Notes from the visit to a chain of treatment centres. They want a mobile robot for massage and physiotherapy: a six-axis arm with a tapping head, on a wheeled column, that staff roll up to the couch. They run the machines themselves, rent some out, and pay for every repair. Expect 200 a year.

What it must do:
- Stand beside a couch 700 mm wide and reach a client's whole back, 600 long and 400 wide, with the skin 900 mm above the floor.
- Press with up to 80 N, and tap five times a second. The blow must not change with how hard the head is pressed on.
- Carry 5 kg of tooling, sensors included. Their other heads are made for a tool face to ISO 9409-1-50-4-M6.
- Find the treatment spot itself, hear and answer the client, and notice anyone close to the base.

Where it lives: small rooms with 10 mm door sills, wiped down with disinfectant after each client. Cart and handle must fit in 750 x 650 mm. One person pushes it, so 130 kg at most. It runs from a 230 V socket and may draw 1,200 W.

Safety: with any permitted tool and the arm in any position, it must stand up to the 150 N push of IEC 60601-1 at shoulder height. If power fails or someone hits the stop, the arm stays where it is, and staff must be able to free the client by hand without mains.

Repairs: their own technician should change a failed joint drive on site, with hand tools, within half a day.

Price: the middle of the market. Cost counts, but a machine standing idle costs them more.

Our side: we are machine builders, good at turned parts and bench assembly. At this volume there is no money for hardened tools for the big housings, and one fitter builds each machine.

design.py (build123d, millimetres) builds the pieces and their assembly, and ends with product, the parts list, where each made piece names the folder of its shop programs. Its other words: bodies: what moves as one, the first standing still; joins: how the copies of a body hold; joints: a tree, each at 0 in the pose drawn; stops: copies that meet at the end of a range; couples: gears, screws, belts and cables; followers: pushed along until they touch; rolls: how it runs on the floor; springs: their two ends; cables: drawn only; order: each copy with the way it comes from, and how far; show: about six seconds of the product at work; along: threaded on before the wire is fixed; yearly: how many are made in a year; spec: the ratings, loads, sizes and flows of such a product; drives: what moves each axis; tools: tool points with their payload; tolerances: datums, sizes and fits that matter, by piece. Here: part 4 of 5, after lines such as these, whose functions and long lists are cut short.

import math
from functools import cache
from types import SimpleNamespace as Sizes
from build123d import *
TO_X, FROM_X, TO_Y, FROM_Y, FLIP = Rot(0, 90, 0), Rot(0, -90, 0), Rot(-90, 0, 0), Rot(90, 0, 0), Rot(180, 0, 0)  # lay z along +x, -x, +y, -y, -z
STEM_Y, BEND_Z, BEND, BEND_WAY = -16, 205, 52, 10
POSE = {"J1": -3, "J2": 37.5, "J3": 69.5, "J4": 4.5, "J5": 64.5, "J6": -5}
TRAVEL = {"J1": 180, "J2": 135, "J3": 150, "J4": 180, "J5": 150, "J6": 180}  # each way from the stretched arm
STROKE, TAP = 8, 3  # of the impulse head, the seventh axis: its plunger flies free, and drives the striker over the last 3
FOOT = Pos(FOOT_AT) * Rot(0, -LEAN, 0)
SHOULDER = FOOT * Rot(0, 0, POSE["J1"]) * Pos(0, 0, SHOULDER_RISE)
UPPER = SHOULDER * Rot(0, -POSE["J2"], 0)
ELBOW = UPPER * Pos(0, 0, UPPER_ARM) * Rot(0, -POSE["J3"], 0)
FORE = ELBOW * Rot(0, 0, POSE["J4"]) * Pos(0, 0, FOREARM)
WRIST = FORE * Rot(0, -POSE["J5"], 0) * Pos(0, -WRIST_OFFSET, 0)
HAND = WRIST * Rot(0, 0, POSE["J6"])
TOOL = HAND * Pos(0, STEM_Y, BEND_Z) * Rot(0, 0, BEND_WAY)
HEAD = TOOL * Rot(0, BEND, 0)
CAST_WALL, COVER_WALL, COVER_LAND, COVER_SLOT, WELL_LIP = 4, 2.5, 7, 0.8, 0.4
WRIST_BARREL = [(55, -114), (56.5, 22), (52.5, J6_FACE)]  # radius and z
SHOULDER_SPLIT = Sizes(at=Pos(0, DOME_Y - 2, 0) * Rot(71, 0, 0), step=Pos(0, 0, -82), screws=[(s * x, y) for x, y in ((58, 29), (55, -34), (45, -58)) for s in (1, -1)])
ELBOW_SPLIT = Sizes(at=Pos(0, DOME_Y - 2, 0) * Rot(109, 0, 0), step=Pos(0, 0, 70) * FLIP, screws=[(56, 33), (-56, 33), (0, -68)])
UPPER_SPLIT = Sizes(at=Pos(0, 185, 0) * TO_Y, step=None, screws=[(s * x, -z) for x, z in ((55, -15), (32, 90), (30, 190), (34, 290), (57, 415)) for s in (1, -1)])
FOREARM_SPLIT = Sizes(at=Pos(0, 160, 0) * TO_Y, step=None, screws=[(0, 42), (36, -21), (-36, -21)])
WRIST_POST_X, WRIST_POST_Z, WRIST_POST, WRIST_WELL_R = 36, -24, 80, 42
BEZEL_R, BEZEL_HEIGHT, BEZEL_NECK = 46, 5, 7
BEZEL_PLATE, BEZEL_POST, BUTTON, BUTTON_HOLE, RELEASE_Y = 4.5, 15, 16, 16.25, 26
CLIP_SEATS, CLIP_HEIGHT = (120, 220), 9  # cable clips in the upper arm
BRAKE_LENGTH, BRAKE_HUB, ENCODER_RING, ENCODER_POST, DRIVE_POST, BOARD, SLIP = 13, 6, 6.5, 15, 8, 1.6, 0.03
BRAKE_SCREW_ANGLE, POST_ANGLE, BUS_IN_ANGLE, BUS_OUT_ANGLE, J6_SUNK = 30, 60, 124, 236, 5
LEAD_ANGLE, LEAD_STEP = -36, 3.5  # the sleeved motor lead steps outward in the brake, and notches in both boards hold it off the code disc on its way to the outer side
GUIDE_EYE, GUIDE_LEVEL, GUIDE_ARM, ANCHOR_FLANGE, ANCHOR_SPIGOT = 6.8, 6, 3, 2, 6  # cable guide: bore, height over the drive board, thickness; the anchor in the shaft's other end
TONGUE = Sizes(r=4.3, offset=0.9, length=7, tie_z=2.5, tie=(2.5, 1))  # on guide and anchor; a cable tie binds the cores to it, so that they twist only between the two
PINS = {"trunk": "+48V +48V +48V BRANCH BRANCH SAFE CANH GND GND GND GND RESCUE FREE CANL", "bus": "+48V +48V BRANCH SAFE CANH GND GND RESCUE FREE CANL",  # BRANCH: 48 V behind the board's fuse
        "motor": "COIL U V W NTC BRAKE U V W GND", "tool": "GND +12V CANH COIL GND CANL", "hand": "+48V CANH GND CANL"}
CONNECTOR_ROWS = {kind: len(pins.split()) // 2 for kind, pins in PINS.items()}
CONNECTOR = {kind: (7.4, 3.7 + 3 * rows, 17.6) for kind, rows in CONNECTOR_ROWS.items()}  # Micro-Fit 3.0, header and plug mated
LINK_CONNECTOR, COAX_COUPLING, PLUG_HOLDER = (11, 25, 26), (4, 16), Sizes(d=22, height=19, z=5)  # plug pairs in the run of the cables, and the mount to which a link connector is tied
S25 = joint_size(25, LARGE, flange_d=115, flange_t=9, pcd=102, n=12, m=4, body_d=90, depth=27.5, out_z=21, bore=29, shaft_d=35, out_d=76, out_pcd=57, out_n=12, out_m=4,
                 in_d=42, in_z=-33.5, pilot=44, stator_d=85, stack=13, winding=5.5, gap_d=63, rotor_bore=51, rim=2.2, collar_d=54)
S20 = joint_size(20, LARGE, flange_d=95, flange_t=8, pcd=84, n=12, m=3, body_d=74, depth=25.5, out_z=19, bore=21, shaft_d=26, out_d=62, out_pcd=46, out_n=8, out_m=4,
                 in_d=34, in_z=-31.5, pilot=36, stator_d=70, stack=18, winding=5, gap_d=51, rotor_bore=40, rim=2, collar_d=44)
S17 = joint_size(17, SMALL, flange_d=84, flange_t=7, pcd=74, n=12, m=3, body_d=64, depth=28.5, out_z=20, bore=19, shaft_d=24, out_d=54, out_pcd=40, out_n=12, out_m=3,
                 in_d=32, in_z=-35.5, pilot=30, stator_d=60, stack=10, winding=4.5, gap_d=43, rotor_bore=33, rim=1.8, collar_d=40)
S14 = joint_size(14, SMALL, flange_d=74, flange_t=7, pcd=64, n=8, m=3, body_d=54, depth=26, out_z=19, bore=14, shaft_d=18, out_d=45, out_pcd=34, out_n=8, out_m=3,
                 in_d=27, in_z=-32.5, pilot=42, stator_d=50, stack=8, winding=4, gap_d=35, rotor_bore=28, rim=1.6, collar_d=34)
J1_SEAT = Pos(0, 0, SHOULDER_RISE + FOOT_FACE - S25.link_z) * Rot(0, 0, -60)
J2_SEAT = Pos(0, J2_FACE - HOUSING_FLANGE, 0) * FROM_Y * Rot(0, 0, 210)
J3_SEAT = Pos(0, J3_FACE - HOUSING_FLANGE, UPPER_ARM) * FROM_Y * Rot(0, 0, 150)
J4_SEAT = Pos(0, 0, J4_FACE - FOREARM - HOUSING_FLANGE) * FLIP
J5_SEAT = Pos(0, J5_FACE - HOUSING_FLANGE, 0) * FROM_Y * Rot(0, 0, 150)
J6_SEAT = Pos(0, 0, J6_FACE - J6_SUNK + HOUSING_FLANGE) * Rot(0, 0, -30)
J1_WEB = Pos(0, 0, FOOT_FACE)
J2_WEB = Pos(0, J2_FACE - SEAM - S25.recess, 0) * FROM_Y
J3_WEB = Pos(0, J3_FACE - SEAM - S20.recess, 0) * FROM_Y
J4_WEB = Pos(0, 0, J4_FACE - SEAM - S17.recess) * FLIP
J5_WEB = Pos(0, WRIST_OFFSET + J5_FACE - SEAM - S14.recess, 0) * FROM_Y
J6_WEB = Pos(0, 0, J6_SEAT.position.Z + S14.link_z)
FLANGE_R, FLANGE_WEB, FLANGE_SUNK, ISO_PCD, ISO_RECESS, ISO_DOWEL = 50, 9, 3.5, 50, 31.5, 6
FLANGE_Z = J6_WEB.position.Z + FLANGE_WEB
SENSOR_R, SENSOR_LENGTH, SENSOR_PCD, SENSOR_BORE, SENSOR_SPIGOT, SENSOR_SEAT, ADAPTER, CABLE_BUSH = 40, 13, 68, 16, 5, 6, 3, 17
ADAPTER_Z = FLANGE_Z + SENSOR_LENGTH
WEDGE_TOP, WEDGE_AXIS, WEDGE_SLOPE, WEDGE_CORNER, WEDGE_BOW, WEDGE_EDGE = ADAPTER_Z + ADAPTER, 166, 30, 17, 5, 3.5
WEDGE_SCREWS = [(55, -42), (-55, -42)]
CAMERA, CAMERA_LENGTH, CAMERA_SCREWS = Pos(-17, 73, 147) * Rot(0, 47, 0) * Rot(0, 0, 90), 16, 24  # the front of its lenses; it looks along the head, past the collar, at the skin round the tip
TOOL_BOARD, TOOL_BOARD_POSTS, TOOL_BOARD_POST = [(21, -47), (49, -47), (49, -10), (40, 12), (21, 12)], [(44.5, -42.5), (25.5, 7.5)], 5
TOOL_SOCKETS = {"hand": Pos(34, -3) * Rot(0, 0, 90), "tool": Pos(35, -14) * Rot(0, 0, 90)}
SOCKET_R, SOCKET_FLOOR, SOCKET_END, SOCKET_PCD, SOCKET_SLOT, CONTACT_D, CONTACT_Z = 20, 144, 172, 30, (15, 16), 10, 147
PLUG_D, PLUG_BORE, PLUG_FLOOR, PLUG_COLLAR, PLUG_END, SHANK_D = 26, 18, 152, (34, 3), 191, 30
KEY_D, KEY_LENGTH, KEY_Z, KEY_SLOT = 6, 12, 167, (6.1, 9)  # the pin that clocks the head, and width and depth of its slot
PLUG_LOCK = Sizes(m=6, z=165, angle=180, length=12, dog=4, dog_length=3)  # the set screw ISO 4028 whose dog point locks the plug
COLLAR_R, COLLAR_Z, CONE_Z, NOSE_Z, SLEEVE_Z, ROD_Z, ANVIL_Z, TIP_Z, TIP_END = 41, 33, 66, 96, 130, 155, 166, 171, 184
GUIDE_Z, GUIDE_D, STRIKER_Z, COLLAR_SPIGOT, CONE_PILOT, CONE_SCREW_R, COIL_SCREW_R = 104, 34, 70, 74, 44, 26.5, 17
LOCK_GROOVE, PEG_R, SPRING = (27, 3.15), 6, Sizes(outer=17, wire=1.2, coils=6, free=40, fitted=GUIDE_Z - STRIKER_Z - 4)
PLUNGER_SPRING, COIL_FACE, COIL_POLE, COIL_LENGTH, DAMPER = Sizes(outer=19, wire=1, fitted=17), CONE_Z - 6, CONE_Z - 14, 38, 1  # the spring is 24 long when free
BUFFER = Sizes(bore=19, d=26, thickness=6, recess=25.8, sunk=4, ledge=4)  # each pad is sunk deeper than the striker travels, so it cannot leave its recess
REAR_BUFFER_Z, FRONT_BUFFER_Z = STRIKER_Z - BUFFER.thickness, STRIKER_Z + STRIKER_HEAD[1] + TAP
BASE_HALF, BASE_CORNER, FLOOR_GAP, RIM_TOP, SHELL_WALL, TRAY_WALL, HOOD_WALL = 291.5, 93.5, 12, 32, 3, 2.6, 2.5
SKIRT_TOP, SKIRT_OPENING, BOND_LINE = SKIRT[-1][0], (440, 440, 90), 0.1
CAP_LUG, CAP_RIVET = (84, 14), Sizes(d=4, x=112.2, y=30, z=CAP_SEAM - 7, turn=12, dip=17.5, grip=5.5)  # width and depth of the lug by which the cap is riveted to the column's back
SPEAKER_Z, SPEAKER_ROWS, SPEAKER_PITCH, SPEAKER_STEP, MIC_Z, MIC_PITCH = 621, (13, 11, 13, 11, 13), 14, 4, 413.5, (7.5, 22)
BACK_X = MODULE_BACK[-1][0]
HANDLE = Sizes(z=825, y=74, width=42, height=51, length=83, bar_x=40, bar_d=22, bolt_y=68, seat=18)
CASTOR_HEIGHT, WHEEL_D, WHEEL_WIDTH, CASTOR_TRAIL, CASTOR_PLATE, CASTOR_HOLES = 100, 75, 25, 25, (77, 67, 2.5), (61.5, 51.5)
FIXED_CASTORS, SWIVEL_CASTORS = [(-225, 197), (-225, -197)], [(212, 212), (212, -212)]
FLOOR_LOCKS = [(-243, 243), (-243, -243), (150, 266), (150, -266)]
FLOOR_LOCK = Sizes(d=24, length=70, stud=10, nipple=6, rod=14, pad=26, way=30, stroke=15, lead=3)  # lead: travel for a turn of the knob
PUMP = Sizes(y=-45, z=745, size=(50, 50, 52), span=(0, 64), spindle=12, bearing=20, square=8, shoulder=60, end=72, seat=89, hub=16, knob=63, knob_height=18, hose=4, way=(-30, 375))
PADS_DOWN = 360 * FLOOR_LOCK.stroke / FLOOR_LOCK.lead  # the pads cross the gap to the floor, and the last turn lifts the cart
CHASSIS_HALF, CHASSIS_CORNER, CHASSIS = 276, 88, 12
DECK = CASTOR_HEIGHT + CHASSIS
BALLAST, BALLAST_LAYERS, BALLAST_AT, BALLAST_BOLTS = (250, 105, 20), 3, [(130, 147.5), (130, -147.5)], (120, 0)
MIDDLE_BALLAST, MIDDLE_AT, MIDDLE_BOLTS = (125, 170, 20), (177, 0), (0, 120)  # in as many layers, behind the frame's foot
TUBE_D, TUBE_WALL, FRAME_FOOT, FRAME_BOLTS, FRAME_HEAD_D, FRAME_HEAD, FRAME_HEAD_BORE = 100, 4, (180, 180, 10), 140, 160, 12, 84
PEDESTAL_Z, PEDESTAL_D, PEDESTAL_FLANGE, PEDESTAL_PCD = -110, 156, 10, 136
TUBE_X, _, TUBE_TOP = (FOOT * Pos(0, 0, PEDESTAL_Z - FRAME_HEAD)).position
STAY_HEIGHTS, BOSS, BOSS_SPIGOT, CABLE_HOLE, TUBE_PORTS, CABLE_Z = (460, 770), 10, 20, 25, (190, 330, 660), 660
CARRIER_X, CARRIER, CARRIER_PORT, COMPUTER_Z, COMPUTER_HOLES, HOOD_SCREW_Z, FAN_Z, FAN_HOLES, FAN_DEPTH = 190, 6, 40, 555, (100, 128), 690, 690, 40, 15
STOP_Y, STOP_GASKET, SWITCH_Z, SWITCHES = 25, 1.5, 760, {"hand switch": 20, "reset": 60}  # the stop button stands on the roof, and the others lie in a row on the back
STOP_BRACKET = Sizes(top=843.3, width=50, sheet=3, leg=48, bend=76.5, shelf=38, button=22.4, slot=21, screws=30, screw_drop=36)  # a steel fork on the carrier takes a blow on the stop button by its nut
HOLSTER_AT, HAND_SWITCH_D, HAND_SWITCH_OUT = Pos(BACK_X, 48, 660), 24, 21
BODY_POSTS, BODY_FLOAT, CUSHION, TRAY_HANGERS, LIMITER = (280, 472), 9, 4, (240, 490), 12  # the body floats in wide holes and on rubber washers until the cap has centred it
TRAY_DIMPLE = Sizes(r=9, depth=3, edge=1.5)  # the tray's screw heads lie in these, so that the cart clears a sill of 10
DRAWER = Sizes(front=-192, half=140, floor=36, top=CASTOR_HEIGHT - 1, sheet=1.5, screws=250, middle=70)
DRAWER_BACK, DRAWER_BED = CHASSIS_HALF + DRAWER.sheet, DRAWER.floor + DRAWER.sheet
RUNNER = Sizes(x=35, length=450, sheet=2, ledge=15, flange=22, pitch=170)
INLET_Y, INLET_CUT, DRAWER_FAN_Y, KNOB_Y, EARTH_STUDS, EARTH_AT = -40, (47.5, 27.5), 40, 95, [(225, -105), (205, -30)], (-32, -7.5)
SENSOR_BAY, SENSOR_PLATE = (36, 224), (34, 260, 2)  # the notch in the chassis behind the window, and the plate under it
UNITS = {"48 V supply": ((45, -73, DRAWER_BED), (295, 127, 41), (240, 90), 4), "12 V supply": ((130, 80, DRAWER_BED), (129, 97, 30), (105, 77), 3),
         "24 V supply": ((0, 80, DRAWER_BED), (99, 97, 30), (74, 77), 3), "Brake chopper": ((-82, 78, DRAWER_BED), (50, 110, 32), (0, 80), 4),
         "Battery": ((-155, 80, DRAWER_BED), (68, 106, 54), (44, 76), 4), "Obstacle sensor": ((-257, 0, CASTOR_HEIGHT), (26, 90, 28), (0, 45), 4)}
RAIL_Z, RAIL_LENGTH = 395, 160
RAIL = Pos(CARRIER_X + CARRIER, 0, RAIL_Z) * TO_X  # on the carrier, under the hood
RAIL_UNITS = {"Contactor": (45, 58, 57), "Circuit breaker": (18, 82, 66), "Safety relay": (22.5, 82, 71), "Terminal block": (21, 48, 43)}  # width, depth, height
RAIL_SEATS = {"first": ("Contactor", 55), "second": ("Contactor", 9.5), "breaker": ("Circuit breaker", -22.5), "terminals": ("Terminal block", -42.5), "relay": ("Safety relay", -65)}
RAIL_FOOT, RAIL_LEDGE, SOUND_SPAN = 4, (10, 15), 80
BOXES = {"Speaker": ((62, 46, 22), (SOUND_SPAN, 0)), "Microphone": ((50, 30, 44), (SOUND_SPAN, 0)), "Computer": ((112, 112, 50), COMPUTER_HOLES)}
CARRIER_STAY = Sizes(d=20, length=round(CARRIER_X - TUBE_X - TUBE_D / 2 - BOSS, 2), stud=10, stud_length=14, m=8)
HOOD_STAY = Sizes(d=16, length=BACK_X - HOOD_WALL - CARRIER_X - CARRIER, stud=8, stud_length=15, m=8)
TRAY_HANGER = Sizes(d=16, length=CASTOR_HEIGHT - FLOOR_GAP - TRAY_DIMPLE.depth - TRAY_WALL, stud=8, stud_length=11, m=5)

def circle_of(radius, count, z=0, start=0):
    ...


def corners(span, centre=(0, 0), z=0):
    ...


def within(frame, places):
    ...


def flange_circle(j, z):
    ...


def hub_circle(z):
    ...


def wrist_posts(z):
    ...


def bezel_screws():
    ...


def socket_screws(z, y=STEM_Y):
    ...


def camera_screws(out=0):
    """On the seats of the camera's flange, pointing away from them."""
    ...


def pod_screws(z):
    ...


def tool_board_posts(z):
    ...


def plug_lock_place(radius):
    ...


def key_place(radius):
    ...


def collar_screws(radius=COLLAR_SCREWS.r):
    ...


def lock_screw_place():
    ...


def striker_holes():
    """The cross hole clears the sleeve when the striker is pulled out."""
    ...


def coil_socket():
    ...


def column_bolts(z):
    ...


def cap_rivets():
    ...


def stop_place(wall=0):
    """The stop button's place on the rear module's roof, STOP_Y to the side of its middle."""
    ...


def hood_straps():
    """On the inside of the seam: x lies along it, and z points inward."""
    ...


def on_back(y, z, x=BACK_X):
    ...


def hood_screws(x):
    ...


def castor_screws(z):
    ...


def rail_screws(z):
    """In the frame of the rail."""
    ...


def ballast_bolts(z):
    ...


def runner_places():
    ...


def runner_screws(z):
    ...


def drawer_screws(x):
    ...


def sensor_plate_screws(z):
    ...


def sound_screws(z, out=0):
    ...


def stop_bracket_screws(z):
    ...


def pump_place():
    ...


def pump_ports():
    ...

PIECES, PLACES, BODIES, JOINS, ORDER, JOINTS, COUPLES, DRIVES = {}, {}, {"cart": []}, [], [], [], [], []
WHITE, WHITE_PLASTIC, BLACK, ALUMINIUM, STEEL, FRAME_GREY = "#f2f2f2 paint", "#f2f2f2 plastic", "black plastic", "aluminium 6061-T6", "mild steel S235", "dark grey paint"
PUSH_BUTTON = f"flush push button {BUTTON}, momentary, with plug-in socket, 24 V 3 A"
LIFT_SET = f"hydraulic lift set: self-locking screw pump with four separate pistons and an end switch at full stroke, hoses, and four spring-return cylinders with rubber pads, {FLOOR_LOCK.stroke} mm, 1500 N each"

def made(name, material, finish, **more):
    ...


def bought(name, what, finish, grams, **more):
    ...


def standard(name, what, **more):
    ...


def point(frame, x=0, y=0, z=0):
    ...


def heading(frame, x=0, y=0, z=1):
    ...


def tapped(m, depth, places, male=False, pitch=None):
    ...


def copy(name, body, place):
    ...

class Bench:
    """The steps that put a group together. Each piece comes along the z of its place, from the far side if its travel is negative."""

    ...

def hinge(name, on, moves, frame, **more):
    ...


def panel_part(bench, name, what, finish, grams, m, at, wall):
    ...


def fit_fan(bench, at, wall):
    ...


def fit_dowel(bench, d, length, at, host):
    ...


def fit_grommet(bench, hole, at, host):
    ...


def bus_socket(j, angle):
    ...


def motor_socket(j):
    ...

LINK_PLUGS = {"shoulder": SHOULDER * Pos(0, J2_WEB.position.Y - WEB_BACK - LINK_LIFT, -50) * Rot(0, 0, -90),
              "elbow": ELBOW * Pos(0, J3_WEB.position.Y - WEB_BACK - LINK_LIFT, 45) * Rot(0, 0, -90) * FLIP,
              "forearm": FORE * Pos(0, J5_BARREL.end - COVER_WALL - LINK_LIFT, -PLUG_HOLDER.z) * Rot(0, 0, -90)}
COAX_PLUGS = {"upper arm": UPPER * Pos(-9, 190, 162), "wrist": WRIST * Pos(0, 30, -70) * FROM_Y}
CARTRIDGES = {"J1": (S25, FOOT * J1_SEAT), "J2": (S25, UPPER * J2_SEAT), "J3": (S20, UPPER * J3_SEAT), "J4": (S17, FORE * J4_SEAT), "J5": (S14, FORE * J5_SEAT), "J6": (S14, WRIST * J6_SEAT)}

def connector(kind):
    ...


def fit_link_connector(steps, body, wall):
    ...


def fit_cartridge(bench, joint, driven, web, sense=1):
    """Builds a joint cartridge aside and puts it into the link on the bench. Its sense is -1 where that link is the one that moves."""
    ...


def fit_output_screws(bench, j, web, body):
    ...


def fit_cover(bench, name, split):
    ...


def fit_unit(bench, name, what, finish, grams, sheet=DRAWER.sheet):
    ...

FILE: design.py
def lay_out_chassis():
    cart = Bench("cart", steps=ORDER)
    cart.fit(made("Chassis", STEEL, FRAME_GREY, threads=tapped(8, CHASSIS, corners(TRAY_HANGERS, z=DECK))))
    for k, (x, y) in enumerate(FIXED_CASTORS + SWIVEL_CASTORS, 1):
        at, wheel, fork = Pos(x, y, 0), f"wheel {k}", f"castor {k}"
        if (x, y) in FIXED_CASTORS:
            what, axle = f"black fixed castor {WHEEL_D} on a plate {CASTOR_PLATE[0]} x {CASTOR_PLATE[1]}, 60 kg", at * Pos(0, 0, WHEEL_D / 2) * TO_Y
            cart.put([cart.place(bought("Fixed castor fork", what, "blackened steel", 190), at), cart.place(bought("Fixed castor wheel", what, "black rubber", 110), axle, wheel)], -30)
            hinge(wheel, "cart", wheel, axle)
        else:
            at *= Rot(0, 0, 180)
            what, axle = f"black swivel castor {WHEEL_D} on a plate {CASTOR_PLATE[0]} x {CASTOR_PLATE[1]}, 60 kg", at * Pos(CASTOR_TRAIL, 0, WHEEL_D / 2) * TO_Y
            cart.put([cart.place(bought("Swivel castor plate", what, "blackened steel", 200), at), cart.place(bought("Swivel castor fork", what, "blackened steel", 110), at, fork),
                      cart.place(bought("Swivel castor wheel", what, "black rubber", 110), axle, wheel)], -30)
            hinge(fork, "cart", fork, at)
            hinge(wheel, fork, wheel, axle)
    cart.screw(8, 12, [p * FLIP for p in castor_screws(CASTOR_HEIGHT - CASTOR_PLATE[2])])
    for k, (x, y) in enumerate(FLOOR_LOCKS, 1):
        stud = tapped(FLOOR_LOCK.stud, CHASSIS, [Pos(0, 0, DECK)], male=True)
        cart.put([cart.place(bought("Floor lock", LIFT_SET, "blackened steel", 120, threads=stud), Pos(x, y)), cart.place(bought("Floor pad", LIFT_SET, "black rubber", 70), Pos(x, y), f"pad {k}")], -130)
        JOINTS.append({"name": f"pad {k}", "type": "slide", "on": "cart", "moves": f"pad {k}", "at": [x, y, CASTOR_HEIGHT - FLOOR_LOCK.length], "axis": [0, 0, -1], "range": [0, FLOOR_LOCK.stroke]})
        COUPLES.append({"follows": f"pad {k}", "drive": "floor locks", "ratio": FLOOR_LOCK.lead / 360, "cable": True})  # by the oil in its hose
    for k in range(BALLAST_LAYERS):
        cart.fit(made("Counterweight", STEEL, FRAME_GREY), [Pos(x, y, DECK + k * BALLAST[2]) for x, y in BALLAST_AT], 30)
        cart.fit(made("Middle counterweight", STEEL, FRAME_GREY), Pos(*MIDDLE_AT, DECK + k * MIDDLE_BALLAST[2]), 30)
    cart.screw(8, 70, ballast_bolts(DECK + BALLAST_LAYERS * BALLAST[2]))
    cart.fit(made("Drawer runner", "steel DC01", "zinc steel"), runner_places(), -110)
    cart.screw(5, 10, [p for runner in runner_places() for p in within(runner, runner_screws(-RUNNER.sheet))])
    fit_grommet(cart, CARRIER_PORT, Pos(TUBE_X, 0, CASTOR_HEIGHT) * FLIP, "Chassis-1")
    bond = Pos(*EARTH_AT, CASTOR_HEIGHT) * FLIP
    cart.fit(bought("Earth tag", "ring terminal M5 with teeth, for the protective earth", "tin", 1), bond, 110)
    cart.screw(5, 10, [bond * Pos(0, 0, 1)])
    eye = Bench("cart")
    eye.fit(made("Sensor plate", "steel DC01", "zinc steel"))
    fit_unit(eye, "Obstacle sensor", "depth camera, USB, 5 V 2 W", BLACK, 75, SENSOR_PLATE[2])
    cart.take("obstacle sensor", eye, -140)
    cart.screw(5, 10, sensor_plate_screws(CASTOR_HEIGHT - SENSOR_PLATE[2]))

    frame, axis = Bench("cart"), Pos(TUBE_X, 0, 0)
    foot = frame.fit(made("Frame foot", STEEL, FRAME_GREY), axis * Pos(0, 0, DECK))
    tube = frame.fit(made("Frame tube", STEEL, FRAME_GREY), axis, 20, weld=foot)
    head = frame.fit(made("Frame head", STEEL, FRAME_GREY), FOOT, 20, weld=tube)
    frame.fit(made("Weld boss", STEEL, FRAME_GREY, threads=tapped(CARRIER_STAY.stud, BOSS + 5, [Pos(0, 0, BOSS)])), [axis * Pos(TUBE_D / 2, 0, z) * TO_X for z in STAY_HEIGHTS], 20, weld=tube)
    for shape, at in zip(("Round", "Diamond"), within(FOOT, circle_of(PEDESTAL_PCD / 2, 2, PEDESTAL_Z, 90))):
        frame.fit(bought(shape + " locating pin", shape.lower() + " locating pin, hardened, shank 6 p6, head 6 g6", "steel", 4), at, 30, press=head)
    fit_grommet(frame, CABLE_HOLE, [axis * Pos(TUBE_D / 2, 0, z) * TO_X for z in TUBE_PORTS], tube)
    cart.take("frame", frame, 30)
    cart.screw(10, 20, corners((FRAME_BOLTS, FRAME_BOLTS), (TUBE_X, 0), DECK + FRAME_FOOT[2]))

    for name, what, grams, z in (("Speaker", "loudspeaker module, USB, 5 V 3 W", 70, SPEAKER_Z), ("Microphone", "microphone array with sound duct, USB, 5 V 0.5 W", 35, MIC_Z)):
        cart.fit(bought(name, what, BLACK, grams), axis * Pos(-TUBE_D / 2, 0, z) * FROM_X, 30)
        cart.screw(4, 8, within(axis, sound_screws(z, 3)))


def lay_out_drawer():
    cart, drawer = Bench("cart", steps=ORDER), Bench("cart")
    sheet = drawer.fit(made("Power drawer", "steel DC01", "zinc steel"))
    drawer.fit(bought("Mains inlet", "IEC 60320 C14 inlet with two-pole switch, fuses and filter, 250 V 10 A", BLACK, 60), on_back(INLET_Y, DRAWER.middle, DRAWER_BACK), 60, snap=sheet)
    fit_fan(drawer, on_back(DRAWER_FAN_Y, DRAWER.middle, DRAWER_BACK), DRAWER.sheet)
    drawer.screw(4, 8, [on_back(KNOB_Y, DRAWER.middle, CHASSIS_HALF) * FLIP])
    drawer.fit(bought("Knob", "pull knob 20, tapped M4", BLACK, 3, threads=tapped(4, 8, [Pos(0, 0, 8)])), on_back(KNOB_Y, DRAWER.middle, DRAWER_BACK), 20)
    drawer.screw(5, 10, [Pos(x, y, DRAWER.floor) * FLIP for x, y in EARTH_STUDS], "button", finish="blackened steel")
    drawer.fit("Earth tag", [Pos(x, y, DRAWER_BED) for x, y in EARTH_STUDS], 80)
    drawer.fit(standard("M5 nut", "ISO4032 M5"), [Pos(x, y, DRAWER_BED + 1) for x, y in EARTH_STUDS], 80)
    fit_unit(drawer, "48 V supply", "medical power supply, 230 V in, 48 V 21 A 1000 W", "aluminium", 1950)
    fit_unit(drawer, "12 V supply", "medical power supply, 230 V in, 12 V 8.5 A 100 W", "aluminium", 400)
    fit_unit(drawer, "24 V supply", "medical power supply with charger output, 230 V in, 24 V 3.2 A 75 W", "aluminium", 300)
    fit_unit(drawer, "Brake chopper", "brake chopper 52 V with resistor, 50 W", "aluminium", 250)
    fit_unit(drawer, "Battery", "LiFePO4 battery pack 24 V 3 Ah with protection circuit, fuse and thermistor", BLACK, 750)
    cart.take("power drawer", drawer, 500, TO_X)
    cart.screw(4, 10, drawer_screws(DRAWER_BACK))


def post(name, p):
    return made(name, ALUMINIUM, "aluminium", threads=tapped(p.stud, p.stud_length, [Pos()], male=True))

def lay_out_covers():
    cart, shell, hood = Bench("cart", steps=ORDER), Bench("cart"), Bench("cart")
    skirt = shell.fit(made("Skirt", "ABS", WHITE))
    trim = shell.fit(made("Window trim", "PA12", "#3a3a3a paint"), travel=40, way=TO_X, glue=skirt)
    shell.fit(made("Window", "acrylic", BLACK), travel=40, way=TO_X, glue=trim)
    for at in corners(BODY_POSTS):
        pillar = shell.fit(made("Body post", "ABS", WHITE_PLASTIC), at, -180, glue=skirt)
        shell.fit(standard("M6 insert", "INSERT M6x12"), at * Pos(0, 0, DECK + CUSHION) * FLIP, 100, press=pillar)  # knurled, and melted in
    shell.fit(made("Column", "PP", WHITE_PLASTIC), travel=30)
    for at in column_bolts(SKIRT_TOP + SHELL_WALL):
        shell.fit(standard("M4 lock nut", "ISO10511 M4"), at, 30, at * FROM_X)
    shell.screw(4, 12, [p * FLIP for p in column_bolts(SKIRT_TOP - SHELL_WALL)], "button")
    cart.fit(bought("Cushion", f"rubber washer 6 x 20 x {CUSHION}", "black rubber", 1.4, material="rubber"), corners(BODY_POSTS, z=DECK), 50)
    cart.take("body", shell, 1000)
    cart.fit(bought("Large washer", "large washer ISO 7093 M6, 6.4 x 18 x 1.6", "zinc steel", 2.8), [p * FLIP for p in corners(BODY_POSTS, z=CASTOR_HEIGHT)], 110)
    cart.screw(6, 30, [p * FLIP for p in corners(BODY_POSTS, z=CASTOR_HEIGHT - 1.6)])
    cart.fit(post("Tray hanger", TRAY_HANGER), [p * FLIP for p in corners(TRAY_HANGERS, z=CASTOR_HEIGHT)], 110)
    cart.fit(made("Tray", "ABS", BLACK), travel=-50)
    cart.screw(5, 10, [p * FLIP for p in corners(TRAY_HANGERS, z=FLOOR_GAP + TRAY_DIMPLE.depth)], "button", finish="blackened steel")

    cart.fit(post("Carrier stay", CARRIER_STAY), [on_back(0, z, CARRIER_X - CARRIER_STAY.length) for z in STAY_HEIGHTS], 100)
    carrier, upright = Bench("cart"), Location(Plane.YZ.offset(CARRIER_X))
    plate = carrier.fit(made("Carrier", STEEL, FRAME_GREY), upright)
    fit_grommet(carrier, CARRIER_PORT, upright * Pos(0, CABLE_Z, CARRIER), plate)
    bracket = upright * Pos(STOP_Y, STOP_BRACKET.top)
    carrier.fit(made("Stop bracket", "steel DC01", "zinc steel"), bracket, -50)
    carrier.screw(5, 10, [bracket * p * FLIP for p in stop_bracket_screws(-STOP_BRACKET.sheet)])
    carrier.fit(post("Hood stay", HOOD_STAY), hood_screws(CARRIER_X + CARRIER), 30)
    carrier.fit(standard("M8 nut", "ISO4032 M8"), [p * FLIP for p in hood_screws(CARRIER_X)], 20)
    carrier.fit(bought("Computer", "fanless control computer with terminated CAN port, coaxial camera port, USB and Wi-Fi, 12 V 40 W", "black paint", 900), upright * Pos(0, COMPUTER_Z, CARRIER), 100)
    carrier.screw(4, 8, within(upright, corners(COMPUTER_HOLES, (0, COMPUTER_Z), CARRIER + 3)))
    pump = pump_place()
    lift = [carrier.place(bought("Pump", LIFT_SET, "aluminium", 480), pump),
            carrier.place(bought("Pump spindle", LIFT_SET, "steel", 30, threads=tapped(4, 10, [Pos(0, 0, PUMP.end)])), pump, "pump spindle")]
    carrier.put(lift, 30, pump)
    carrier.screw(4, 8, within(pump, corners(PUMP.span, z=3)))
    hinge("floor locks", "cart", "pump spindle", pump * Pos(0, 0, PUMP.size[2]) * FLIP, range=[0, PADS_DOWN], holds_by=lift)
    rail = carrier.fit(bought("DIN rail", f"top-hat rail EN 60715 35 x 7.5 x {RAIL_LENGTH}", "zinc steel", 55), RAIL, 50)
    carrier.screw(5, 8, within(RAIL, rail_screws(1)))
    bought("Contactor", "contactor 48 V DC 25 A with two opening mirror contacts, coil 24 V 3 W", "grey plastic", 230)
    bought("Circuit breaker", "electronic circuit breaker with soft start, 48 V 20 A", "grey plastic", 90)
    bought("Safety relay", "two-channel safety relay with one instant output, three that open 0.3 s later, and monitored reset, 24 V 2 W", "yellow plastic", 150)
    bought("Terminal block", "double-deck rail terminal block with 2 A fuses, 8 ways, 24 V", "grey plastic", 40)
    for name, y in RAIL_SEATS.values():
        carrier.fit(name, RAIL * Pos(0, y), 50, snap=rail)
    cart.take("carrier", carrier, 100, TO_X)
    cart.screw(8, 16, [on_back(0, z, CARRIER_X + CARRIER) for z in STAY_HEIGHTS], "button")

    cover = hood.fit(made("Rear cover", "ABS", WHITE))
    hood.fit(bought("Limiter", f"compression limiter M8, {LIMITER} x {HOOD_WALL}", "brass", 1), hood_screws(BACK_X), 10, glue=cover)
    panel_part(hood, "Hand switch socket", "GX16 panel socket, 4 poles, 24 V", "nickel", 12, BUTTON, on_back(SWITCHES["hand switch"], SWITCH_Z, BACK_X - HOOD_WALL) * FLIP, HOOD_WALL)
    panel_part(hood, "Push button", PUSH_BUTTON, "stainless steel", 14, BUTTON, on_back(SWITCHES["reset"], SWITCH_Z), HOOD_WALL)
    fit_fan(hood, on_back(0, FAN_Z), HOOD_WALL)
    holster = hood.fit(made("Holster", "PA12", WHITE), HOLSTER_AT, 20, TO_X, glue=cover)
    straps = hood.fit(made("Hood strap", "PA12", WHITE_PLASTIC), hood_straps(), 100, FROM_X, glue=cover)
    module = hood.fit(made("Rear module", "ABS", WHITE), travel=100, way=FROM_X, glue=cover)
    JOINS.extend([module, strap, "glue"] for strap in straps)
    roof = -(stop_place().inverse() * stop_place(HOOD_WALL)).position.Z
    hood.fit(bought("Panel gasket", f"rubber panel gasket 22 x 30 x {STOP_GASKET}", "black rubber", 0.5, material="rubber"), stop_place(), 20)
    panel_part(hood, "Stop button", "emergency stop button 22, two opening contacts, 24 V 3 A", "red plastic", 60, 22, stop_place() * Pos(0, 0, STOP_GASKET), roof + STOP_GASKET)
    hood.fit(made("Infill", "ABS", BLACK), travel=150, way=FROM_X, glue=module)
    cart.take("hood", hood, 260, Rot(0, 73, 0))
    cart.fit(standard("M8 washer", "ISO7089 M8"), hood_screws(BACK_X)[2:], 10)
    cart.screw(8, 16, hood_screws(BACK_X + 1.6)[2:], "button")
    cart.fit(made("Handle", "aluminium A356", "#8f8f8f paint"), Pos(BACK_X, 0, HANDLE.z), 50, TO_X)
    cart.screw(8, 35, hood_screws(BACK_X + HANDLE.seat)[:2])
    cart.fit(bought("Pump knob", f"star knob {PUMP.knob} with a long hub and a square bore {PUMP.square}", BLACK, 45), pump, 50, body="pump spindle")
    cart.screw(4, 25, [pump * Pos(0, 0, PUMP.seat)], body="pump spindle")
    plug = bought("Hand switch plug", "GX16 cable plug, 4 poles, 24 V", "nickel", 18, threads=tapped(BUTTON, 5, [Pos()], pitch=1))
    cart.fit(plug, on_back(SWITCHES["hand switch"], SWITCH_Z, BACK_X + 9), 15)
    switch = bought("Hand switch", "patient's hand switch on a coiled lead, two opening contacts, 24 V 1 A", "grey plastic", 45)
    cart.fit(switch, HOLSTER_AT * Pos(HAND_SWITCH_OUT, 0), path=[(0, 0, 75), (100, 0, 0)], rests=holster)


def casting(name):
    return made(name, "aluminium A356", WHITE)


def lay_out_arm():
    for name, on, moves, frame in (("J1", "cart", "shoulder", FOOT), ("J2", "shoulder", "upper arm", UPPER * J2_SEAT), ("J3", "upper arm", "elbow", UPPER * J3_SEAT),
                                   ("J4", "elbow", "forearm", FORE * J4_SEAT * FLIP), ("J5", "forearm", "wrist", FORE * J5_SEAT), ("J6", "wrist", "hand", WRIST * J6_SEAT)):
        # within these ranges the controller also keeps the arm off the column, off itself, and from stretching out to the rear
        hinge(name, on, moves, frame, range=[-TRAVEL[name] - POSE[name], TRAVEL[name] - POSE[name]])
    foot = Bench("cart", FOOT, ORDER)
    foot.fit(made("Pedestal", ALUMINIUM, "aluminium"), travel=60)
    foot.screw(8, 20, circle_of(PEDESTAL_PCD / 2, 4, PEDESTAL_Z + PEDESTAL_FLANGE, 45))
    cap = foot.fit(made("Column cap", "ABS", WHITE), travel=90)
    foot.fit(bought("Snap rivet", f"removable push-in rivet {CAP_RIVET.d}, nylon, for 5 to 6 of panel", WHITE_PLASTIC, 0.2, material="PA6"), cap_rivets(), 20, snap=cap)
    fit_cartridge(foot, "J1", "shoulder", SHOULDER * J1_WEB)
    ring = foot.fit(made("Foot ring", ALUMINIUM, "aluminium"), travel=40)
    foot.screw(S25.m, 25, within(J1_SEAT, flange_circle(S25, S25.flange_t + 5)))
    foot.fit(bought("Foot seal", "oiled felt ring 111 x 121 x 5.5", BLACK, 3, material="felt"), travel=20, glue=ring)

    shoulder = Bench("shoulder", SHOULDER, ORDER)
    shoulder.fit(casting("Shoulder"), travel=30)
    fit_output_screws(shoulder, S25, SHOULDER * J1_WEB, "shoulder")
    upper = Bench("upper arm", UPPER)
    upper.fit(casting("Upper arm"))
    fit_cartridge(upper, "J2", "shoulder", SHOULDER * J2_WEB, -1)
    fit_cartridge(upper, "J3", "elbow", ELBOW * J3_WEB)
    shoulder.take("upper arm", upper, 60, TO_Y)
    fit_output_screws(shoulder, S25, SHOULDER * J2_WEB, "shoulder")

    elbow = Bench("elbow", ELBOW, ORDER)
    elbow.fit(casting("Elbow"), travel=60, way=FROM_Y)
    fit_output_screws(elbow, S20, ELBOW * J3_WEB, "elbow")
    fore = Bench("forearm", FORE)
    fore.fit(casting("Forearm"))
    fit_cartridge(fore, "J4", "elbow", ELBOW * J4_WEB, -1)
    fit_cartridge(fore, "J5", "wrist", WRIST * J5_WEB)
    elbow.take("forearm", fore, 60)
    fit_output_screws(elbow, S17, ELBOW * J4_WEB, "elbow")

    wrist = Bench("wrist", WRIST, ORDER)
    wrist.fit(casting("Wrist"), travel=60, way=FROM_Y)
    fit_output_screws(wrist, S14, WRIST * J5_WEB, "wrist")
    fit_cartridge(wrist, "J6", "hand", HAND * J6_WEB)
    wrist.standoffs(4, WRIST_POST, 6, wrist_posts(WRIST_POST_Z))
    wrist.fit(made("Wrist cover", "PC-ABS", WHITE_PLASTIC), travel=-130)
    wrist.standoffs(4, BEZEL_POST, 8, wrist_posts(WRIST_POST_Z - WRIST_POST - COVER_WALL))
    top = Bench("wrist", WRIST * Pos(0, 0, WRIST_BARREL[0][1] - BEZEL_NECK) * FLIP)
    top.fit(made("Wrist bezel", ALUMINIUM, "aluminium"))
    panel_part(top, "Push button", PUSH_BUTTON, "stainless steel", 14, BUTTON, Pos(0, 0, BEZEL_HEIGHT), BEZEL_PLATE)  # frees the arm for teaching
    release = f"flush push button {BUTTON}, red, hold-to-run, with plug-in socket, 24 V 3 A"  # after a stop it opens all six brakes, for as long as the hand that holds the wrist presses it
    panel_part(top, "Release switch", release, "red plastic", 14, BUTTON, Pos(0, RELEASE_Y, BEZEL_HEIGHT), BEZEL_PLATE)
    wrist.take("bezel", top, -40)
    Bench("wrist", top.frame, ORDER).screw(4, 10, bezel_screws(), "sunk")

    # Each cartridge gets its leads on the bench: they are threaded through the hollow shaft, take their plugs, are plugged to its board and tied; the order has no step for them
    fit_link_connector(ORDER, "shoulder", "Shoulder-1")
    fit_link_connector(ORDER, "elbow", "Elbow-1")
    for body, at in COAX_PLUGS.items():
        ORDER.append({"put": [copy(bought("Coax coupling", "MMCX coaxial in-line connector, plug and jack", "brass", 1), body, at)], "in_place": "threaded"})
    Bench("upper arm", UPPER, ORDER).fit(bought("Cable clip", "self-adhesive mount 20 x 20 with cable tie", "white plastic", 1.5), [UPPER_SPLIT.at * Pos(0, -z) for z in CLIP_SEATS], 20, glue="Upper arm-1")
    fit_cover(shoulder, "Shoulder cover", SHOULDER_SPLIT)
    fit_cover(Bench("upper arm", UPPER, ORDER), "Upper arm cover", UPPER_SPLIT)
    fit_cover(elbow, "Elbow cover", ELBOW_SPLIT)
    lid = Bench("forearm", FORE)  # the leads of J4 and J5 reach out of the hatch, and are plugged together in its cover
    fit_link_connector(lid.steps, "forearm", lid.fit(made("Forearm cover", "PC-ABS", WHITE_PLASTIC), FOREARM_SPLIT.at))
    hatch = Bench("forearm", FORE * FOREARM_SPLIT.at, ORDER)
    hatch.take("forearm cover", lid, 90)
    hatch.screw(3, 8, [Pos(x, y, COVER_WALL) for x, y in FOREARM_SPLIT.screws])


def lay_out_tool():
    hand, adapter, head, neck = Bench("hand", HAND, ORDER), Bench("hand", HAND), Bench("hand", HEAD), Bench("hand", HAND * Pos(0, STEM_Y, 0))
    hand.fit(made("Flange ring", ALUMINIUM, "chrome"), travel=50)
    hand.screw(3, 12, hub_circle(FLANGE_Z - FLANGE_SUNK))
    gauge = Bench("hand", HAND)
    sensor = gauge.fit(bought("Force sensor", "six-axis force and torque sensor 500 N, CAN, 12 V 1 W", "aluminium", 180, threads=tapped(4, 9, circle_of(SENSOR_PCD / 2, 4, ADAPTER_Z, 45))))
    gauge.fit(bought("Flange pin", "diamond locating pin, hardened, shank 6 m6 x 6, head 6 f7 x 6", "steel", 2.2), Rot(0, 0, 90) * Pos(ISO_PCD / 2, 0, FLANGE_Z) * FLIP, 22,
              glue=sensor)  # m6 in H7, set in retaining compound; it leaves the flange with the sensor
    hand.take("force sensor", gauge, 30)
    hand.screw(6, 14, circle_of(ISO_PCD / 2, 4, FLANGE_Z + SENSOR_SEAT, 45))

    stem, contact = Pos(0, STEM_Y, 0), bought("Contact block", f"spring contact block {CONTACT_D}, 4 poles, 5 A", BLACK, 3)  # one has sprung pins and the other pads
    plate = adapter.fit(made("Adapter plate", ALUMINIUM, WHITE))
    adapter.fit(bought("Cable bush", f"rubber cable bush {CABLE_BUSH} x {ADAPTER}", "black rubber", 0.2, material="rubber"), travel=10, glue=plate)
    socket = adapter.fit(made("Coupling socket", ALUMINIUM, "aluminium"), stem, 20)
    adapter.screw(4, 10, [p * FLIP for p in socket_screws(ADAPTER_Z)], "sunk")
    adapter.fit(contact, stem * Pos(0, 0, CONTACT_Z) * FLIP, -40, glue=socket)
    eye = Bench("hand", HAND)
    pod = eye.fit(made("Camera pod", "PA12", WHITE))
    insert = standard("M3 insert", "INSERT M3x6")  # knurled, and melted in
    eye.fit(insert, camera_screws() + pod_screws(WEDGE_TOP), 40, press=pod)
    camera = bought("Depth camera", "time-of-flight camera module, 60 x 45 degrees, data and power on one coaxial cable, 12 V 1.5 W", BLACK, 8)
    eye.fit(camera, CAMERA * Pos(0, 0, -CAMERA_LENGTH), path=[Vector(heading(CAMERA)) * -10, (0, 0, -30)])
    eye.screw(3, 8, camera_screws(3))
    adapter.take("camera pod", eye, 20)
    adapter.screw(3, 8, pod_screws(ADAPTER_Z))
    hand.take("adapter", adapter, 20)
    hand.screw(4, 10, circle_of(SENSOR_PCD / 2, 4, WEDGE_TOP, 45))
    hand.standoffs(3, TOOL_BOARD_POST, ADAPTER, tool_board_posts(WEDGE_TOP))
    electronics = Bench("hand", HAND * Pos(0, 0, WEDGE_TOP + TOOL_BOARD_POST))
    board = electronics.fit(made("Tool board", "FR4", "green plastic"))
    for kind, at in TOOL_SOCKETS.items():
        electronics.fit(connector(kind), Pos(0, 0, BOARD) * at, 20, solder=board)
    hand.take("tool electronics", electronics, 50)
    hand.screw(3, 5, tool_board_posts(WEDGE_TOP + TOOL_BOARD_POST + BOARD))
    shroud = Bench("hand", HAND)
    housing = shroud.fit(made("Camera housing", "PC-ABS", WHITE_PLASTIC))
    shroud.fit(insert, [Pos(x, y, WEDGE_TOP) * FLIP for x, y in WEDGE_SCREWS], 20, press=housing)
    hand.take("camera housing", shroud, 70)
    hand.screw(3, 8, [Pos(x, y, ADAPTER_Z) * FLIP for x, y in WEDGE_SCREWS])

    # A pulse of 8 ms throws the plunger across its free flight, and it strikes with 0.16 J however hard the tip is pressed on. Five pulses a second heat the coil with 6 W.
    solenoid = f"push solenoid 42 x {COIL_LENGTH} with hammer plunger, return spring and damping washer, 48 V 3 A pulsed, {STROKE} mm, 100 N"
    collar = head.fit(made("Collar", ALUMINIUM, "aluminium"))
    head.put([head.place(bought("Impulse coil", solenoid, "zinc steel", 280, threads=tapped(3, 6, circle_of(COIL_SCREW_R, 3, COIL_FACE, 60)))),
              head.place(bought("Impulse plunger", solenoid, "steel", 56), body="plunger"),
              head.place(bought("Plunger spring", solenoid, "steel", 2, material="spring steel"), Pos(0, 0, COIL_FACE - COIL_LENGTH - PLUNGER_SPRING.fitted)),
              head.place(bought("Plunger damper", solenoid, "black rubber", 0.2, material="rubber"))], -70)
    head.screw(3, 12, circle_of(COIL_SCREW_R, 3, CONE_Z + 2, 60))
    head.fit(bought("Coil connector", "latched header and plug, 2 pins, 5 A", WHITE_PLASTIC, 0.8), coil_socket(), 30, solder="Impulse coil-1")
    pad = bought("Buffer", f"polyurethane buffer washer {BUFFER.bore} x {BUFFER.d} x {BUFFER.thickness}, 90 Shore A", "black rubber", 1.8, material="rubber")
    head.fit(pad, Pos(0, 0, REAR_BUFFER_Z), 20, press=collar)
    nose = Bench("hand", HEAD)
    cone = nose.fit(made("Nose cone", ALUMINIUM, "aluminium"))
    nose.fit(pad, Pos(0, 0, FRONT_BUFFER_Z), -25, press=cone)
    nose.fit(made("Striker", "stainless steel 420", "stainless steel", threads=tapped(6, 12, striker_holes()[0].places)), travel=-110, body="striker")
    head.take("nose", nose, 20)
    head.screw(3, 12, [p * FLIP for p in circle_of(CONE_SCREW_R, 3, COIL_FACE)])
    head.fit(made("Return spring", "spring steel", "steel"), Pos(0, 0, GUIDE_Z - SPRING.fitted), 110)
    head.fit(made("Guide sleeve", "acetal (POM)", WHITE_PLASTIC), travel=80)
    head.screw(3, 10, [lock_screw_place()])
    anvil = head.fit(made("Anvil", "stainless steel 420", "blackened steel", threads=tapped(6, 10, [Pos(0, 0, ANVIL_Z)], male=True)), travel=20, body="striker")
    head.fit(made("Tip", "silicone", "#808080 plastic"), travel=20, body="striker", snap=anvil)  # its bead snaps into the anvil's groove, and it peels off for cleaning
    body = neck.fit(made("Tool body", "PA12", WHITE), neck.frame.inverse() * TOOL)
    plug = neck.fit(made("Coupling plug", "free-cutting steel 11SMnPb30", "nickel"), travel=-30, glue=body)
    fit_dowel(neck, KEY_D, KEY_LENGTH, key_place(SOCKET_R - 1 - KEY_LENGTH), plug)
    neck.fit(contact, Pos(0, 0, CONTACT_Z), -20, glue=plug)
    head.take("tool body", neck, -50)
    head.screw(3, 8, collar_screws(), "sunk")
    hand.take("impulse head", head, 50)
    thread = PLUG_LOCK.length - PLUG_LOCK.dog_length
    lock = bought("Coupling screw", f"set screw with dog point ISO 4028 M{PLUG_LOCK.m} x {PLUG_LOCK.length}, with locking patch", "stainless steel", 1.6, threads=tapped(PLUG_LOCK.m, thread, [Pos()], male=True))
    hand.fit(lock, stem * plug_lock_place(PLUG_D / 2 + thread), 20)
    for name, moves, travel in (("stroke", "plunger", STROKE), ("tap", "striker", TAP)):
        JOINTS.append({"name": name, "type": "slide", "on": "hand", "moves": moves, "at": point(HEAD, z=SLEEVE_Z), "axis": heading(HEAD), "range": [0, travel]})
    DRIVES.append({"joint": "stroke", "by": ["Impulse coil-1", "Impulse plunger-1"], "rated": 30, "peak": 100, "speed": 400, "brake": False})


lay_out_chassis()
lay_out_covers()
lay_out_drawer()
lay_out_arm()
lay_out_tool()


# ======== Cables. Each is laid through corners, which are rounded to its least radius.

CABLES, BEND_RADIUS = [], 3.1
CORE_D, SIGNAL_D, COAX_D = 1.6, 1, 2  # fine-stranded cores in FEP, of 1 and 0.25 mm2, and the camera's coaxial cable
TRUNK_D, BUS_D = 6.5, 5.5  # bundles with three cores a pole, as far as J3, and with two beyond; each has five signal cores
PLUG_TOP, JACKET_END, JACKET_LEVEL, LOOP_LEVEL, SLEEVE_LEVEL, J1_LOOP = CONNECTOR["bus"][2], 6.8, 22.5, 21, 32, 140
# What runs through each shaft: the link that it leads into, the socket that it starts from, and the pins of its power and signal cores
SHAFT_LEADS = {"J1": ("shoulder", BUS_OUT_ANGLE, (1, 2, 3, 8, 9, 10), (6, 7, 12, 13, 14)), "J2": ("shoulder", BUS_IN_ANGLE, (1, 2, 3, 8, 9, 10), (6, 7, 12, 13, 14)),
               "J3": ("elbow", BUS_OUT_ANGLE, (4, 5, 10, 11), (6, 7, 12, 13, 14)), "J4": ("elbow", BUS_IN_ANGLE, (1, 2, 6, 7), (4, 5, 8, 9, 10)),
               "J5": ("wrist", BUS_OUT_ANGLE, (1, 2, 6, 7), (4, 5, 8, 9, 10)), "J6": ("hand", BUS_OUT_ANGLE, (3, 7), (5, 10))}
POLES = (("red", 1), ("black", -1))


def on(body, frame, *points):
    return [(body, Vector(point(frame, *p))) for p in points]


def in_cart(*points):
    return on("cart", Pos(), *points)


def cable(d, colour, *runs):
    way = [corner for run in runs for corner in run]
    legs = [(b - a).normalized() for (_, a), (_, b) in zip(way, way[1:])]
    through = [(*way[0], legs[0])]
    for (body, corner), before, after in zip(way[1:], legs, legs[1:]):
        cut = BEND_RADIUS * d * math.tan(math.radians(before.get_angle(after)) / 2)
        through += [(body, corner - before * cut, before), (body, corner + after * cut, after)]
    through.append((*way[-1], legs[-1]))
    CABLES.append({"d": d, "finish": colour + " rubber", "through": [[body, [round(v, 2) for v in at], [round(v, 4) for v in toward]] for body, at, toward in through]})


HOLDER = {"J1": "cart", "J2": "upper arm", "J3": "upper arm", "J4": "forearm", "J5": "forearm", "J6": "wrist"}


def at_plug(joint, angle, *points):
    """Points in the frame of a bus connector: x away from the joint's axis, z away from the board."""
    j, seat = CARTRIDGES[joint]
    return on(HOLDER[joint], seat * bus_socket(j, angle), *points)


def cavity(kind, pin, level=PLUG_TOP):
    """Over a pin, in the frame of its plug."""
    row, k = divmod(pin - 1, CONNECTOR_ROWS[kind])
    return 1.5 - 3 * row, 1.5 * (CONNECTOR_ROWS[kind] - 1) - 3 * k, level


def stripped(body, plug, side):
    """Where a cable's jacket ends over a plug, coming from that side. Its cores go on, and turn down into the plug's top."""
    for colour, s in POLES:
        cable(CORE_D, colour, on(body, plug, (side * JACKET_END, s, JACKET_LEVEL), (0, 1.5 * s, JACKET_LEVEL + 1), (0, 1.5 * s, PLUG_TOP)))
    return on(body, plug, (side * JACKET_END, 0, JACKET_LEVEL))


def bus_end(joint, angle):
    j, seat = CARTRIDGES[joint]
    return stripped(HOLDER[joint], seat * bus_socket(j, angle), 1)


def out_of_shaft(joint, out=0):
    """Beyond the anchor in the output shaft, where the cores go into a sleeve."""
    j, seat = CARTRIDGES[joint]
    return on(SHAFT_LEADS[joint][0], seat, (0, 0, j.pilot_z + ANCHOR_FLANGE + TONGUE.length + out))


def through_shaft(joint, level=LOOP_LEVEL):
    """The coaxial cable lies on the axis, from the anchor to behind the drive board."""
    j, seat = CARTRIDGES[joint]
    return out_of_shaft(joint) + on(HOLDER[joint], seat, (0, 0, j.drive_z - level))


def pigtail(joint, angle):
    """The cores of a plug and the shaft's coaxial cable run together into a sleeve straight above that plug."""
    for colour, pin, s in (("red", 2, 1), ("black", 7, -1)):
        cable(CORE_D, colour, at_plug(joint, angle, cavity("bus", pin), (1.8 * s, 0, SLEEVE_LEVEL)))
    cable(COAX_D, "black", through_shaft(joint), at_plug(joint, angle, (0, 0, SLEEVE_LEVEL - 7), (0, 0, SLEEVE_LEVEL)))
    return at_plug(joint, angle, (0, 0, SLEEVE_LEVEL), (0, 0, SLEEVE_LEVEL + 18))


def through_clip(k, x):
    return on("upper arm", UPPER * UPPER_SPLIT.at, *[(x, y - CLIP_SEATS[k], CLIP_HEIGHT) for y in (8, -8)])


def link_ends(body, before, after):
    """Straight out of each end of a link connector."""
    return [on(body, LINK_PLUGS[body], (0, 0, z), (0, 0, z + out)) for z, out in ((0, -before), (LINK_CONNECTOR[2], after))]

def coax_ends(body):
    length = COAX_COUPLING[1]
    return [on(body, COAX_PLUGS[body], (0, 0, z), (0, 0, z + 8)) for z in (-8, length)]


def terminal(name, y, level):
    """Up from the terminal ledge of a unit."""
    (x0, y0, z0), (length, _, height), *_ = UNITS[name]
    x = x0 + length / 2 - min(7, length / 8)
    return in_cart((x, y0 + y, z0 + height / 2), (x, y0 + y, level))


def drawer_loop(start, lane, end):
    """Into the lane in the middle of the drawer, and through a loop that rolls out with it, to under the chassis."""
    (x, _, z), low, high, front = start[-1][1], DRAWER_BED + 4, DRAWER.top - 18, DRAWER.front - 38
    return start + in_cart((x, lane, z), (x, lane, low), (front, lane, low), (front, lane, high), (end, lane, high))


def up_the_tube(start, lane):
    return drawer_loop(start, lane, TUBE_X) + in_cart((TUBE_X, lane, TUBE_PORTS[0] + 40))


def rail_terminal(seat, side, y, level):
    """From the upper (1) or lower (-1) terminals of a unit on the rail, to a height."""
    name, middle = RAIL_SEATS[seat]
    _, depth, height = RAIL_UNITS[name]
    x = RAIL.position.X + height - RAIL_LEDGE[1] - RAIL_FOOT
    return in_cart((x, middle + y, RAIL_Z + side * depth / 2), (x, middle + y, level))


def port(z, k, out=80):
    """From inside the frame's tube out through a grommet, as the k-th of six cables."""
    y, up = 6 * math.cos(k * math.pi / 3), 6 * math.sin(k * math.pi / 3)
    return in_cart((TUBE_X + 10 + up, y, z + up), (TUBE_X + out, y, z + up))


def out_to_rail(k, seat, y):
    """Through the tube's middle port and the column, and up to a unit on the rail."""
    way = port(TUBE_PORTS[1], k, 150)
    return way + rail_terminal(seat, -1, y, way[0][1].Z)[::-1]


def to_computer(y, up):
    """From the column through the carrier, and down to the computer's sockets."""
    x = CARRIER_X + 30 + 1.5 * up
    return in_cart((x, y, CABLE_Z + up), (x, 4 * y, COMPUTER_Z + BOXES["Computer"][0][1] / 2))


def up_to_computer(k):
    (_, inside), _ = port(CABLE_Z, k)
    return in_cart(inside) + to_computer(inside.Y, inside.Z - CABLE_Z)


def service_loop(y):
    """It hangs in the frame's tube, and lets J1 be plugged while it is still outside the pedestal."""
    return in_cart((TUBE_X + 20, y, CABLE_Z - J1_LOOP), (TUBE_X - 22, y, CABLE_Z - J1_LOOP), (TUBE_X - 22, y, CABLE_Z + 60))


def lay_drawer_cables():
    inlet, z, over = DRAWER_BACK - 38, DRAWER.middle, 88
    cable(5, "black", in_cart((inlet, INLET_Y - 18, z + 8), (inlet - 25, INLET_Y - 18, z + 8)), terminal("48 V supply", 0, z + 8)[::-1])  # mains
    cable(4, "black", in_cart((inlet, INLET_Y + 18, z), (inlet - 25, INLET_Y + 18, z)), terminal("12 V supply", -20, z)[::-1])
    cable(4, "black", terminal("12 V supply", -10, 76), terminal("24 V supply", -10, 76)[::-1])
    (x, y), (bond_x, bond_y), tag = *EARTH_STUDS, DRAWER_BED + 1
    cable(3, "green", in_cart((inlet, INLET_Y - 8, z - 8), (inlet - 15, INLET_Y - 8, z - 8), (x + 12, y, z - 8), (x + 12, y, tag)))  # earth
    cable(3, "green", drawer_loop(in_cart((bond_x + 12, bond_y, tag), (bond_x + 12, bond_y, 62)), EARTH_AT[1], EARTH_AT[0] + 12), in_cart((EARTH_AT[0] + 12, EARTH_AT[1], CASTOR_HEIGHT - 1)))
    for colour, s in POLES:
        cable(1.5, colour, terminal("12 V supply", 30 + s, 76 + s), in_cart(*[(DRAWER_BACK - 10, DRAWER_FAN_Y + y, z + s) for y in (42, 25)]))  # fan
        cable(2, colour, terminal("Battery", 25 + 2 * s, 80), terminal("24 V supply", 25 + 2 * s, 80)[::-1])
    for name, y, other in (("48 V supply", 55, -25), ("12 V supply", 5, 5)):  # the three supplies share one 0 V, by which the brakes' current and CAN return
        cable(2.5, "blue", terminal(name, y, 86), terminal("24 V supply", other, 86)[::-1])
    cable(5, "red", up_the_tube(terminal("48 V supply", 35, over), -3), out_to_rail(3, "first", 0))
    cable(4, "yellow", up_the_tube(terminal("12 V supply", -40, over), 2.5), up_to_computer(5))
    cable(3, "white", up_the_tube(terminal("24 V supply", -40, over), 7), out_to_rail(1, "terminals", 7))  # 24 V and the battery
    cable(4, "red", up_the_tube(terminal("Brake chopper", -35, 74), 11.5), out_to_rail(0, "second", 16))


def lay_cart_cables():
    low, loop = TUBE_PORTS[0], RAIL_Z + 52
    cable(5, "red", rail_terminal("first", 1, 0, loop), rail_terminal("second", 1, 0, loop)[::-1])  # 48 V through both contactors and the breaker
    cable(5, "red", rail_terminal("second", -1, 4, RAIL_Z - 58), rail_terminal("breaker", -1, 0, RAIL_Z - 58)[::-1])
    for d, colour, seat, k, aside, y, lane in ((BUS_D, "orange", "breaker", 3, (226, -66), 6, 13), (2.5, "white", "terminals", 2, (212, -64), -4.5, 19)):  # to J1: 48 V on three cores a pole; SAFE and RESCUE
        way = port(CABLE_Z, k, aside[0] - TUBE_X)[::-1]
        cable(d, colour, rail_terminal(seat, 1, 0, loop + 3), in_cart((*aside, loop + 42), (*aside, way[0][1].Z)), way, service_loop(lane), at_plug("J1", BUS_IN_ANGLE, (0, y, 28), (0, y, PLUG_TOP)))
    cable(3, "green", at_plug("J1", BUS_IN_ANGLE, (0, -9, PLUG_TOP), (0, -9, 26)), service_loop(23)[::-1], up_to_computer(1))  # CAN
    cable(2.5, "white", rail_terminal("relay", 1, 7, loop + 20), in_cart(*[(CARRIER_X + 45, -40, COMPUTER_Z - z) for z in (70, 56)]))  # the relay's instant output, at which the drives ramp down
    for colour, s in POLES:  # fan
        cable(1.5, colour, in_cart(*[(CARRIER_X + 45, 45 + s, COMPUTER_Z + z) for z in (56, 70)], *[(BACK_X - 10, 10 + s, FAN_Z - z) for z in (38, 25)]))
    cable(2.5, "white", rail_terminal("terminals", 1, -8, loop), rail_terminal("relay", 1, 9, loop)[::-1])  # 24 V to the safety relay, and its output for the brakes
    for seat, y, level in (("first", -6, RAIL_Z - 79), ("second", 6, RAIL_Z - 75)):  # coil and mirror contact of each contactor
        cable(2.5, "white", rail_terminal("relay", -1, y, level), rail_terminal(seat, -1, -14, level)[::-1])
    cable(2.5, "white", rail_terminal("terminals", -1, -5, RAIL_Z - 84), rail_terminal("second", -1, -6, RAIL_Z - 84)[::-1])  # the battery's line RESCUE, through an opening contact
    ends = {name: on("cart", on_back(y, SWITCH_Z), (0, 0, -55), (0, 0, -14.5 if name == "hand switch" else -26)) for name, y in SWITCHES.items()}
    for k, end in enumerate((on("cart", stop_place(), (0, 0, -70), (0, 0, -47)), ends["hand switch"], ends["reset"])):
        lane = 4 * k - 48
        cable(3, "grey", rail_terminal("relay", 1, 4 * k - 4, loop + 12), in_cart((BACK_X - 24, lane, loop + 40), (BACK_X - 24, lane, FAN_Z - 25), (BACK_X - 55, lane + 45, FAN_Z + 20)), end)
    switch = [(CARRIER_X + 40, PUMP.y - 7, PUMP.z - PUMP.size[1] / 2 - drop) for drop in (20, 0)]
    cable(3, "grey", rail_terminal("relay", 1, -8, loop + 12), in_cart((BACK_X - 24, -52, loop + 40), (BACK_X - 24, -52, FAN_Z - 25), *switch))  # end switch of the floor locks
    cable(4, "grey", on("cart", on_back(SWITCHES["hand switch"], SWITCH_Z), (0, 0, 37), (0, 0, 52)), on("cart", HOLSTER_AT, (52, 0, -100), (HAND_SWITCH_OUT, 0, -100), (HAND_SWITCH_OUT, 0, -72)))
    cable(3, "black", terminal("Obstacle sensor", -35, 150), in_cart((-190, -60, 160), (-60, -85, low), (TUBE_X + 80, -85, low - 8)), port(low, 4)[::-1], up_to_computer(4))
    for name, z, side in (("Speaker", SPEAKER_Z, 1), ("Microphone", MIC_Z, -1)):
        x, half, height = TUBE_X - TUBE_D / 2 - 8, BOXES[name][0][1] / 2, CABLE_Z + 10 * side
        cable(2.5, "black", in_cart((x, side * half, z), (x, side * 42, z), (TUBE_X - 15, side * 62, z), (TUBE_X + 42, side * 56, height), (TUBE_X + 75, 0, height)), to_computer(0, 10 * side))


def lay_hoses():
    """From the pump round the carrier's edge, down inside the column, and over the deck."""
    (way_y, way_z), deck = PUMP.way, DECK + 20
    for k, ((x, y), outlet, place) in enumerate(zip(FLOOR_LOCKS, pump_ports(), corners((PUMP.hose + 0.5, PUMP.hose + 0.5))), 1):
        (dx, dy, _), s, start = place.position, math.copysign(1, y), on("cart", pump_place() * outlet, (0, 0, -8), (0, 0, 18))
        (_, beside, z), before, down, lane, level = start[-1][1], CARRIER_X - 18 + dx, TUBE_X + 64 + dx, way_y - dy, deck + 10 - dx
        cable(PUMP.hose, "black", on("pump spindle", pump_place(), (0, 0, PUMP.size[2] - PUMP.bearing)), on("cart", pump_place(), (0, 0, outlet.position.Z)), start,
              in_cart((before, beside, z), (before, lane, z - 70), (before, lane, way_z - dx), (down, lane, way_z - dx), (down, lane, level), (TUBE_X + 54, s * 66, level), (-12, s * 80, level)),
              in_cart((-12, y, deck)) if x > 0 else [], in_cart((x, y, deck)), on(f"pad {k}", Pos(), (x, y, CASTOR_HEIGHT - 10)))


def lay_motor_leads():
    for joint, (j, seat) in CARTRIDGES.items():
        body, way, plug, r, d = HOLDER[joint], seat * Rot(0, 0, LEAD_ANGLE), seat * motor_socket(j), j.rear.lead_r, j.rear.lead_hole - 0.2
        out, end, phase = r + LEAD_STEP, j.drive_z - 8, round(0.3 * j.rear.lead_hole, 1)
        cable(d, "black", on(body, way, (r, 0, j.stack_z - j.winding), (r, 0, j.back_z - 3), (out, 0, j.brake_z - 3), (out, 0, end)))  # two leads a phase and the thermistor's two, in a sleeve
        for pin, place in zip((2, 7, 8, 9, 10, 5, 4, 3), circle_of((d - phase) / 2, 8, start=65)):
            (x, y, _), net, level = place.position, PINS["motor"].split()[pin - 1], PLUG_TOP + 4.8 + 0.5 * ((pin - 2) % 5)
            size, colour = {"U": (phase, "red"), "V": (phase, "white"), "W": (phase, "black")}.get(net, (0.5, "yellow"))
            cable(size, colour, on(body, way, (out + x, y, end), (out + 2 * x, 2 * y, j.drive_z - level)), on(body, plug, cavity("motor", pin, level), cavity("motor", pin)))
        for (colour, s), pin in zip(POLES, (1, 6)):  # brake
            beside, level = out + d / 2 + 0.5, PLUG_TOP + 3.3
            cable(SIGNAL_D, colour, on(body, way, (beside, 3.3 * s, j.brake_z), (beside, 0.6 * s, j.encoder_z + 5), (beside, 0.6 * s, j.drive_z - level)), on(body, plug, cavity("motor", pin, level), cavity("motor", pin)))


def lay_shaft_cores():
    for joint, (link, angle, power, signals) in SHAFT_LEADS.items():
        j, seat = CARTRIDGES[joint]
        plug, front = seat * bus_socket(j, angle), j.drive_z - j.pilot_z - ANCHOR_FLANGE - TONGUE.length
        for d, pins, places in ((CORE_D, power, circle_of((COAX_D + CORE_D) / 2, len(power))), (SIGNAL_D, signals, circle_of((TRUNK_D - SIGNAL_D) / 2, 6, start=30)[::-1])):
            for pin, place in zip(pins, places):
                (x, y, _), outer = place.position, pin <= CONNECTOR_ROWS[j.rear.plug]
                level, colour = PLUG_TOP + (BEND_RADIUS + outer) * d + 0.1, "grey" if d == SIGNAL_D else "red" if outer else "black"
                cable(d, colour, at_plug(joint, angle, cavity(j.rear.plug, pin), cavity(j.rear.plug, pin, level), (x - j.rear.socket_r, y, level)), on(link, plug, (x - j.rear.socket_r, y, front)))
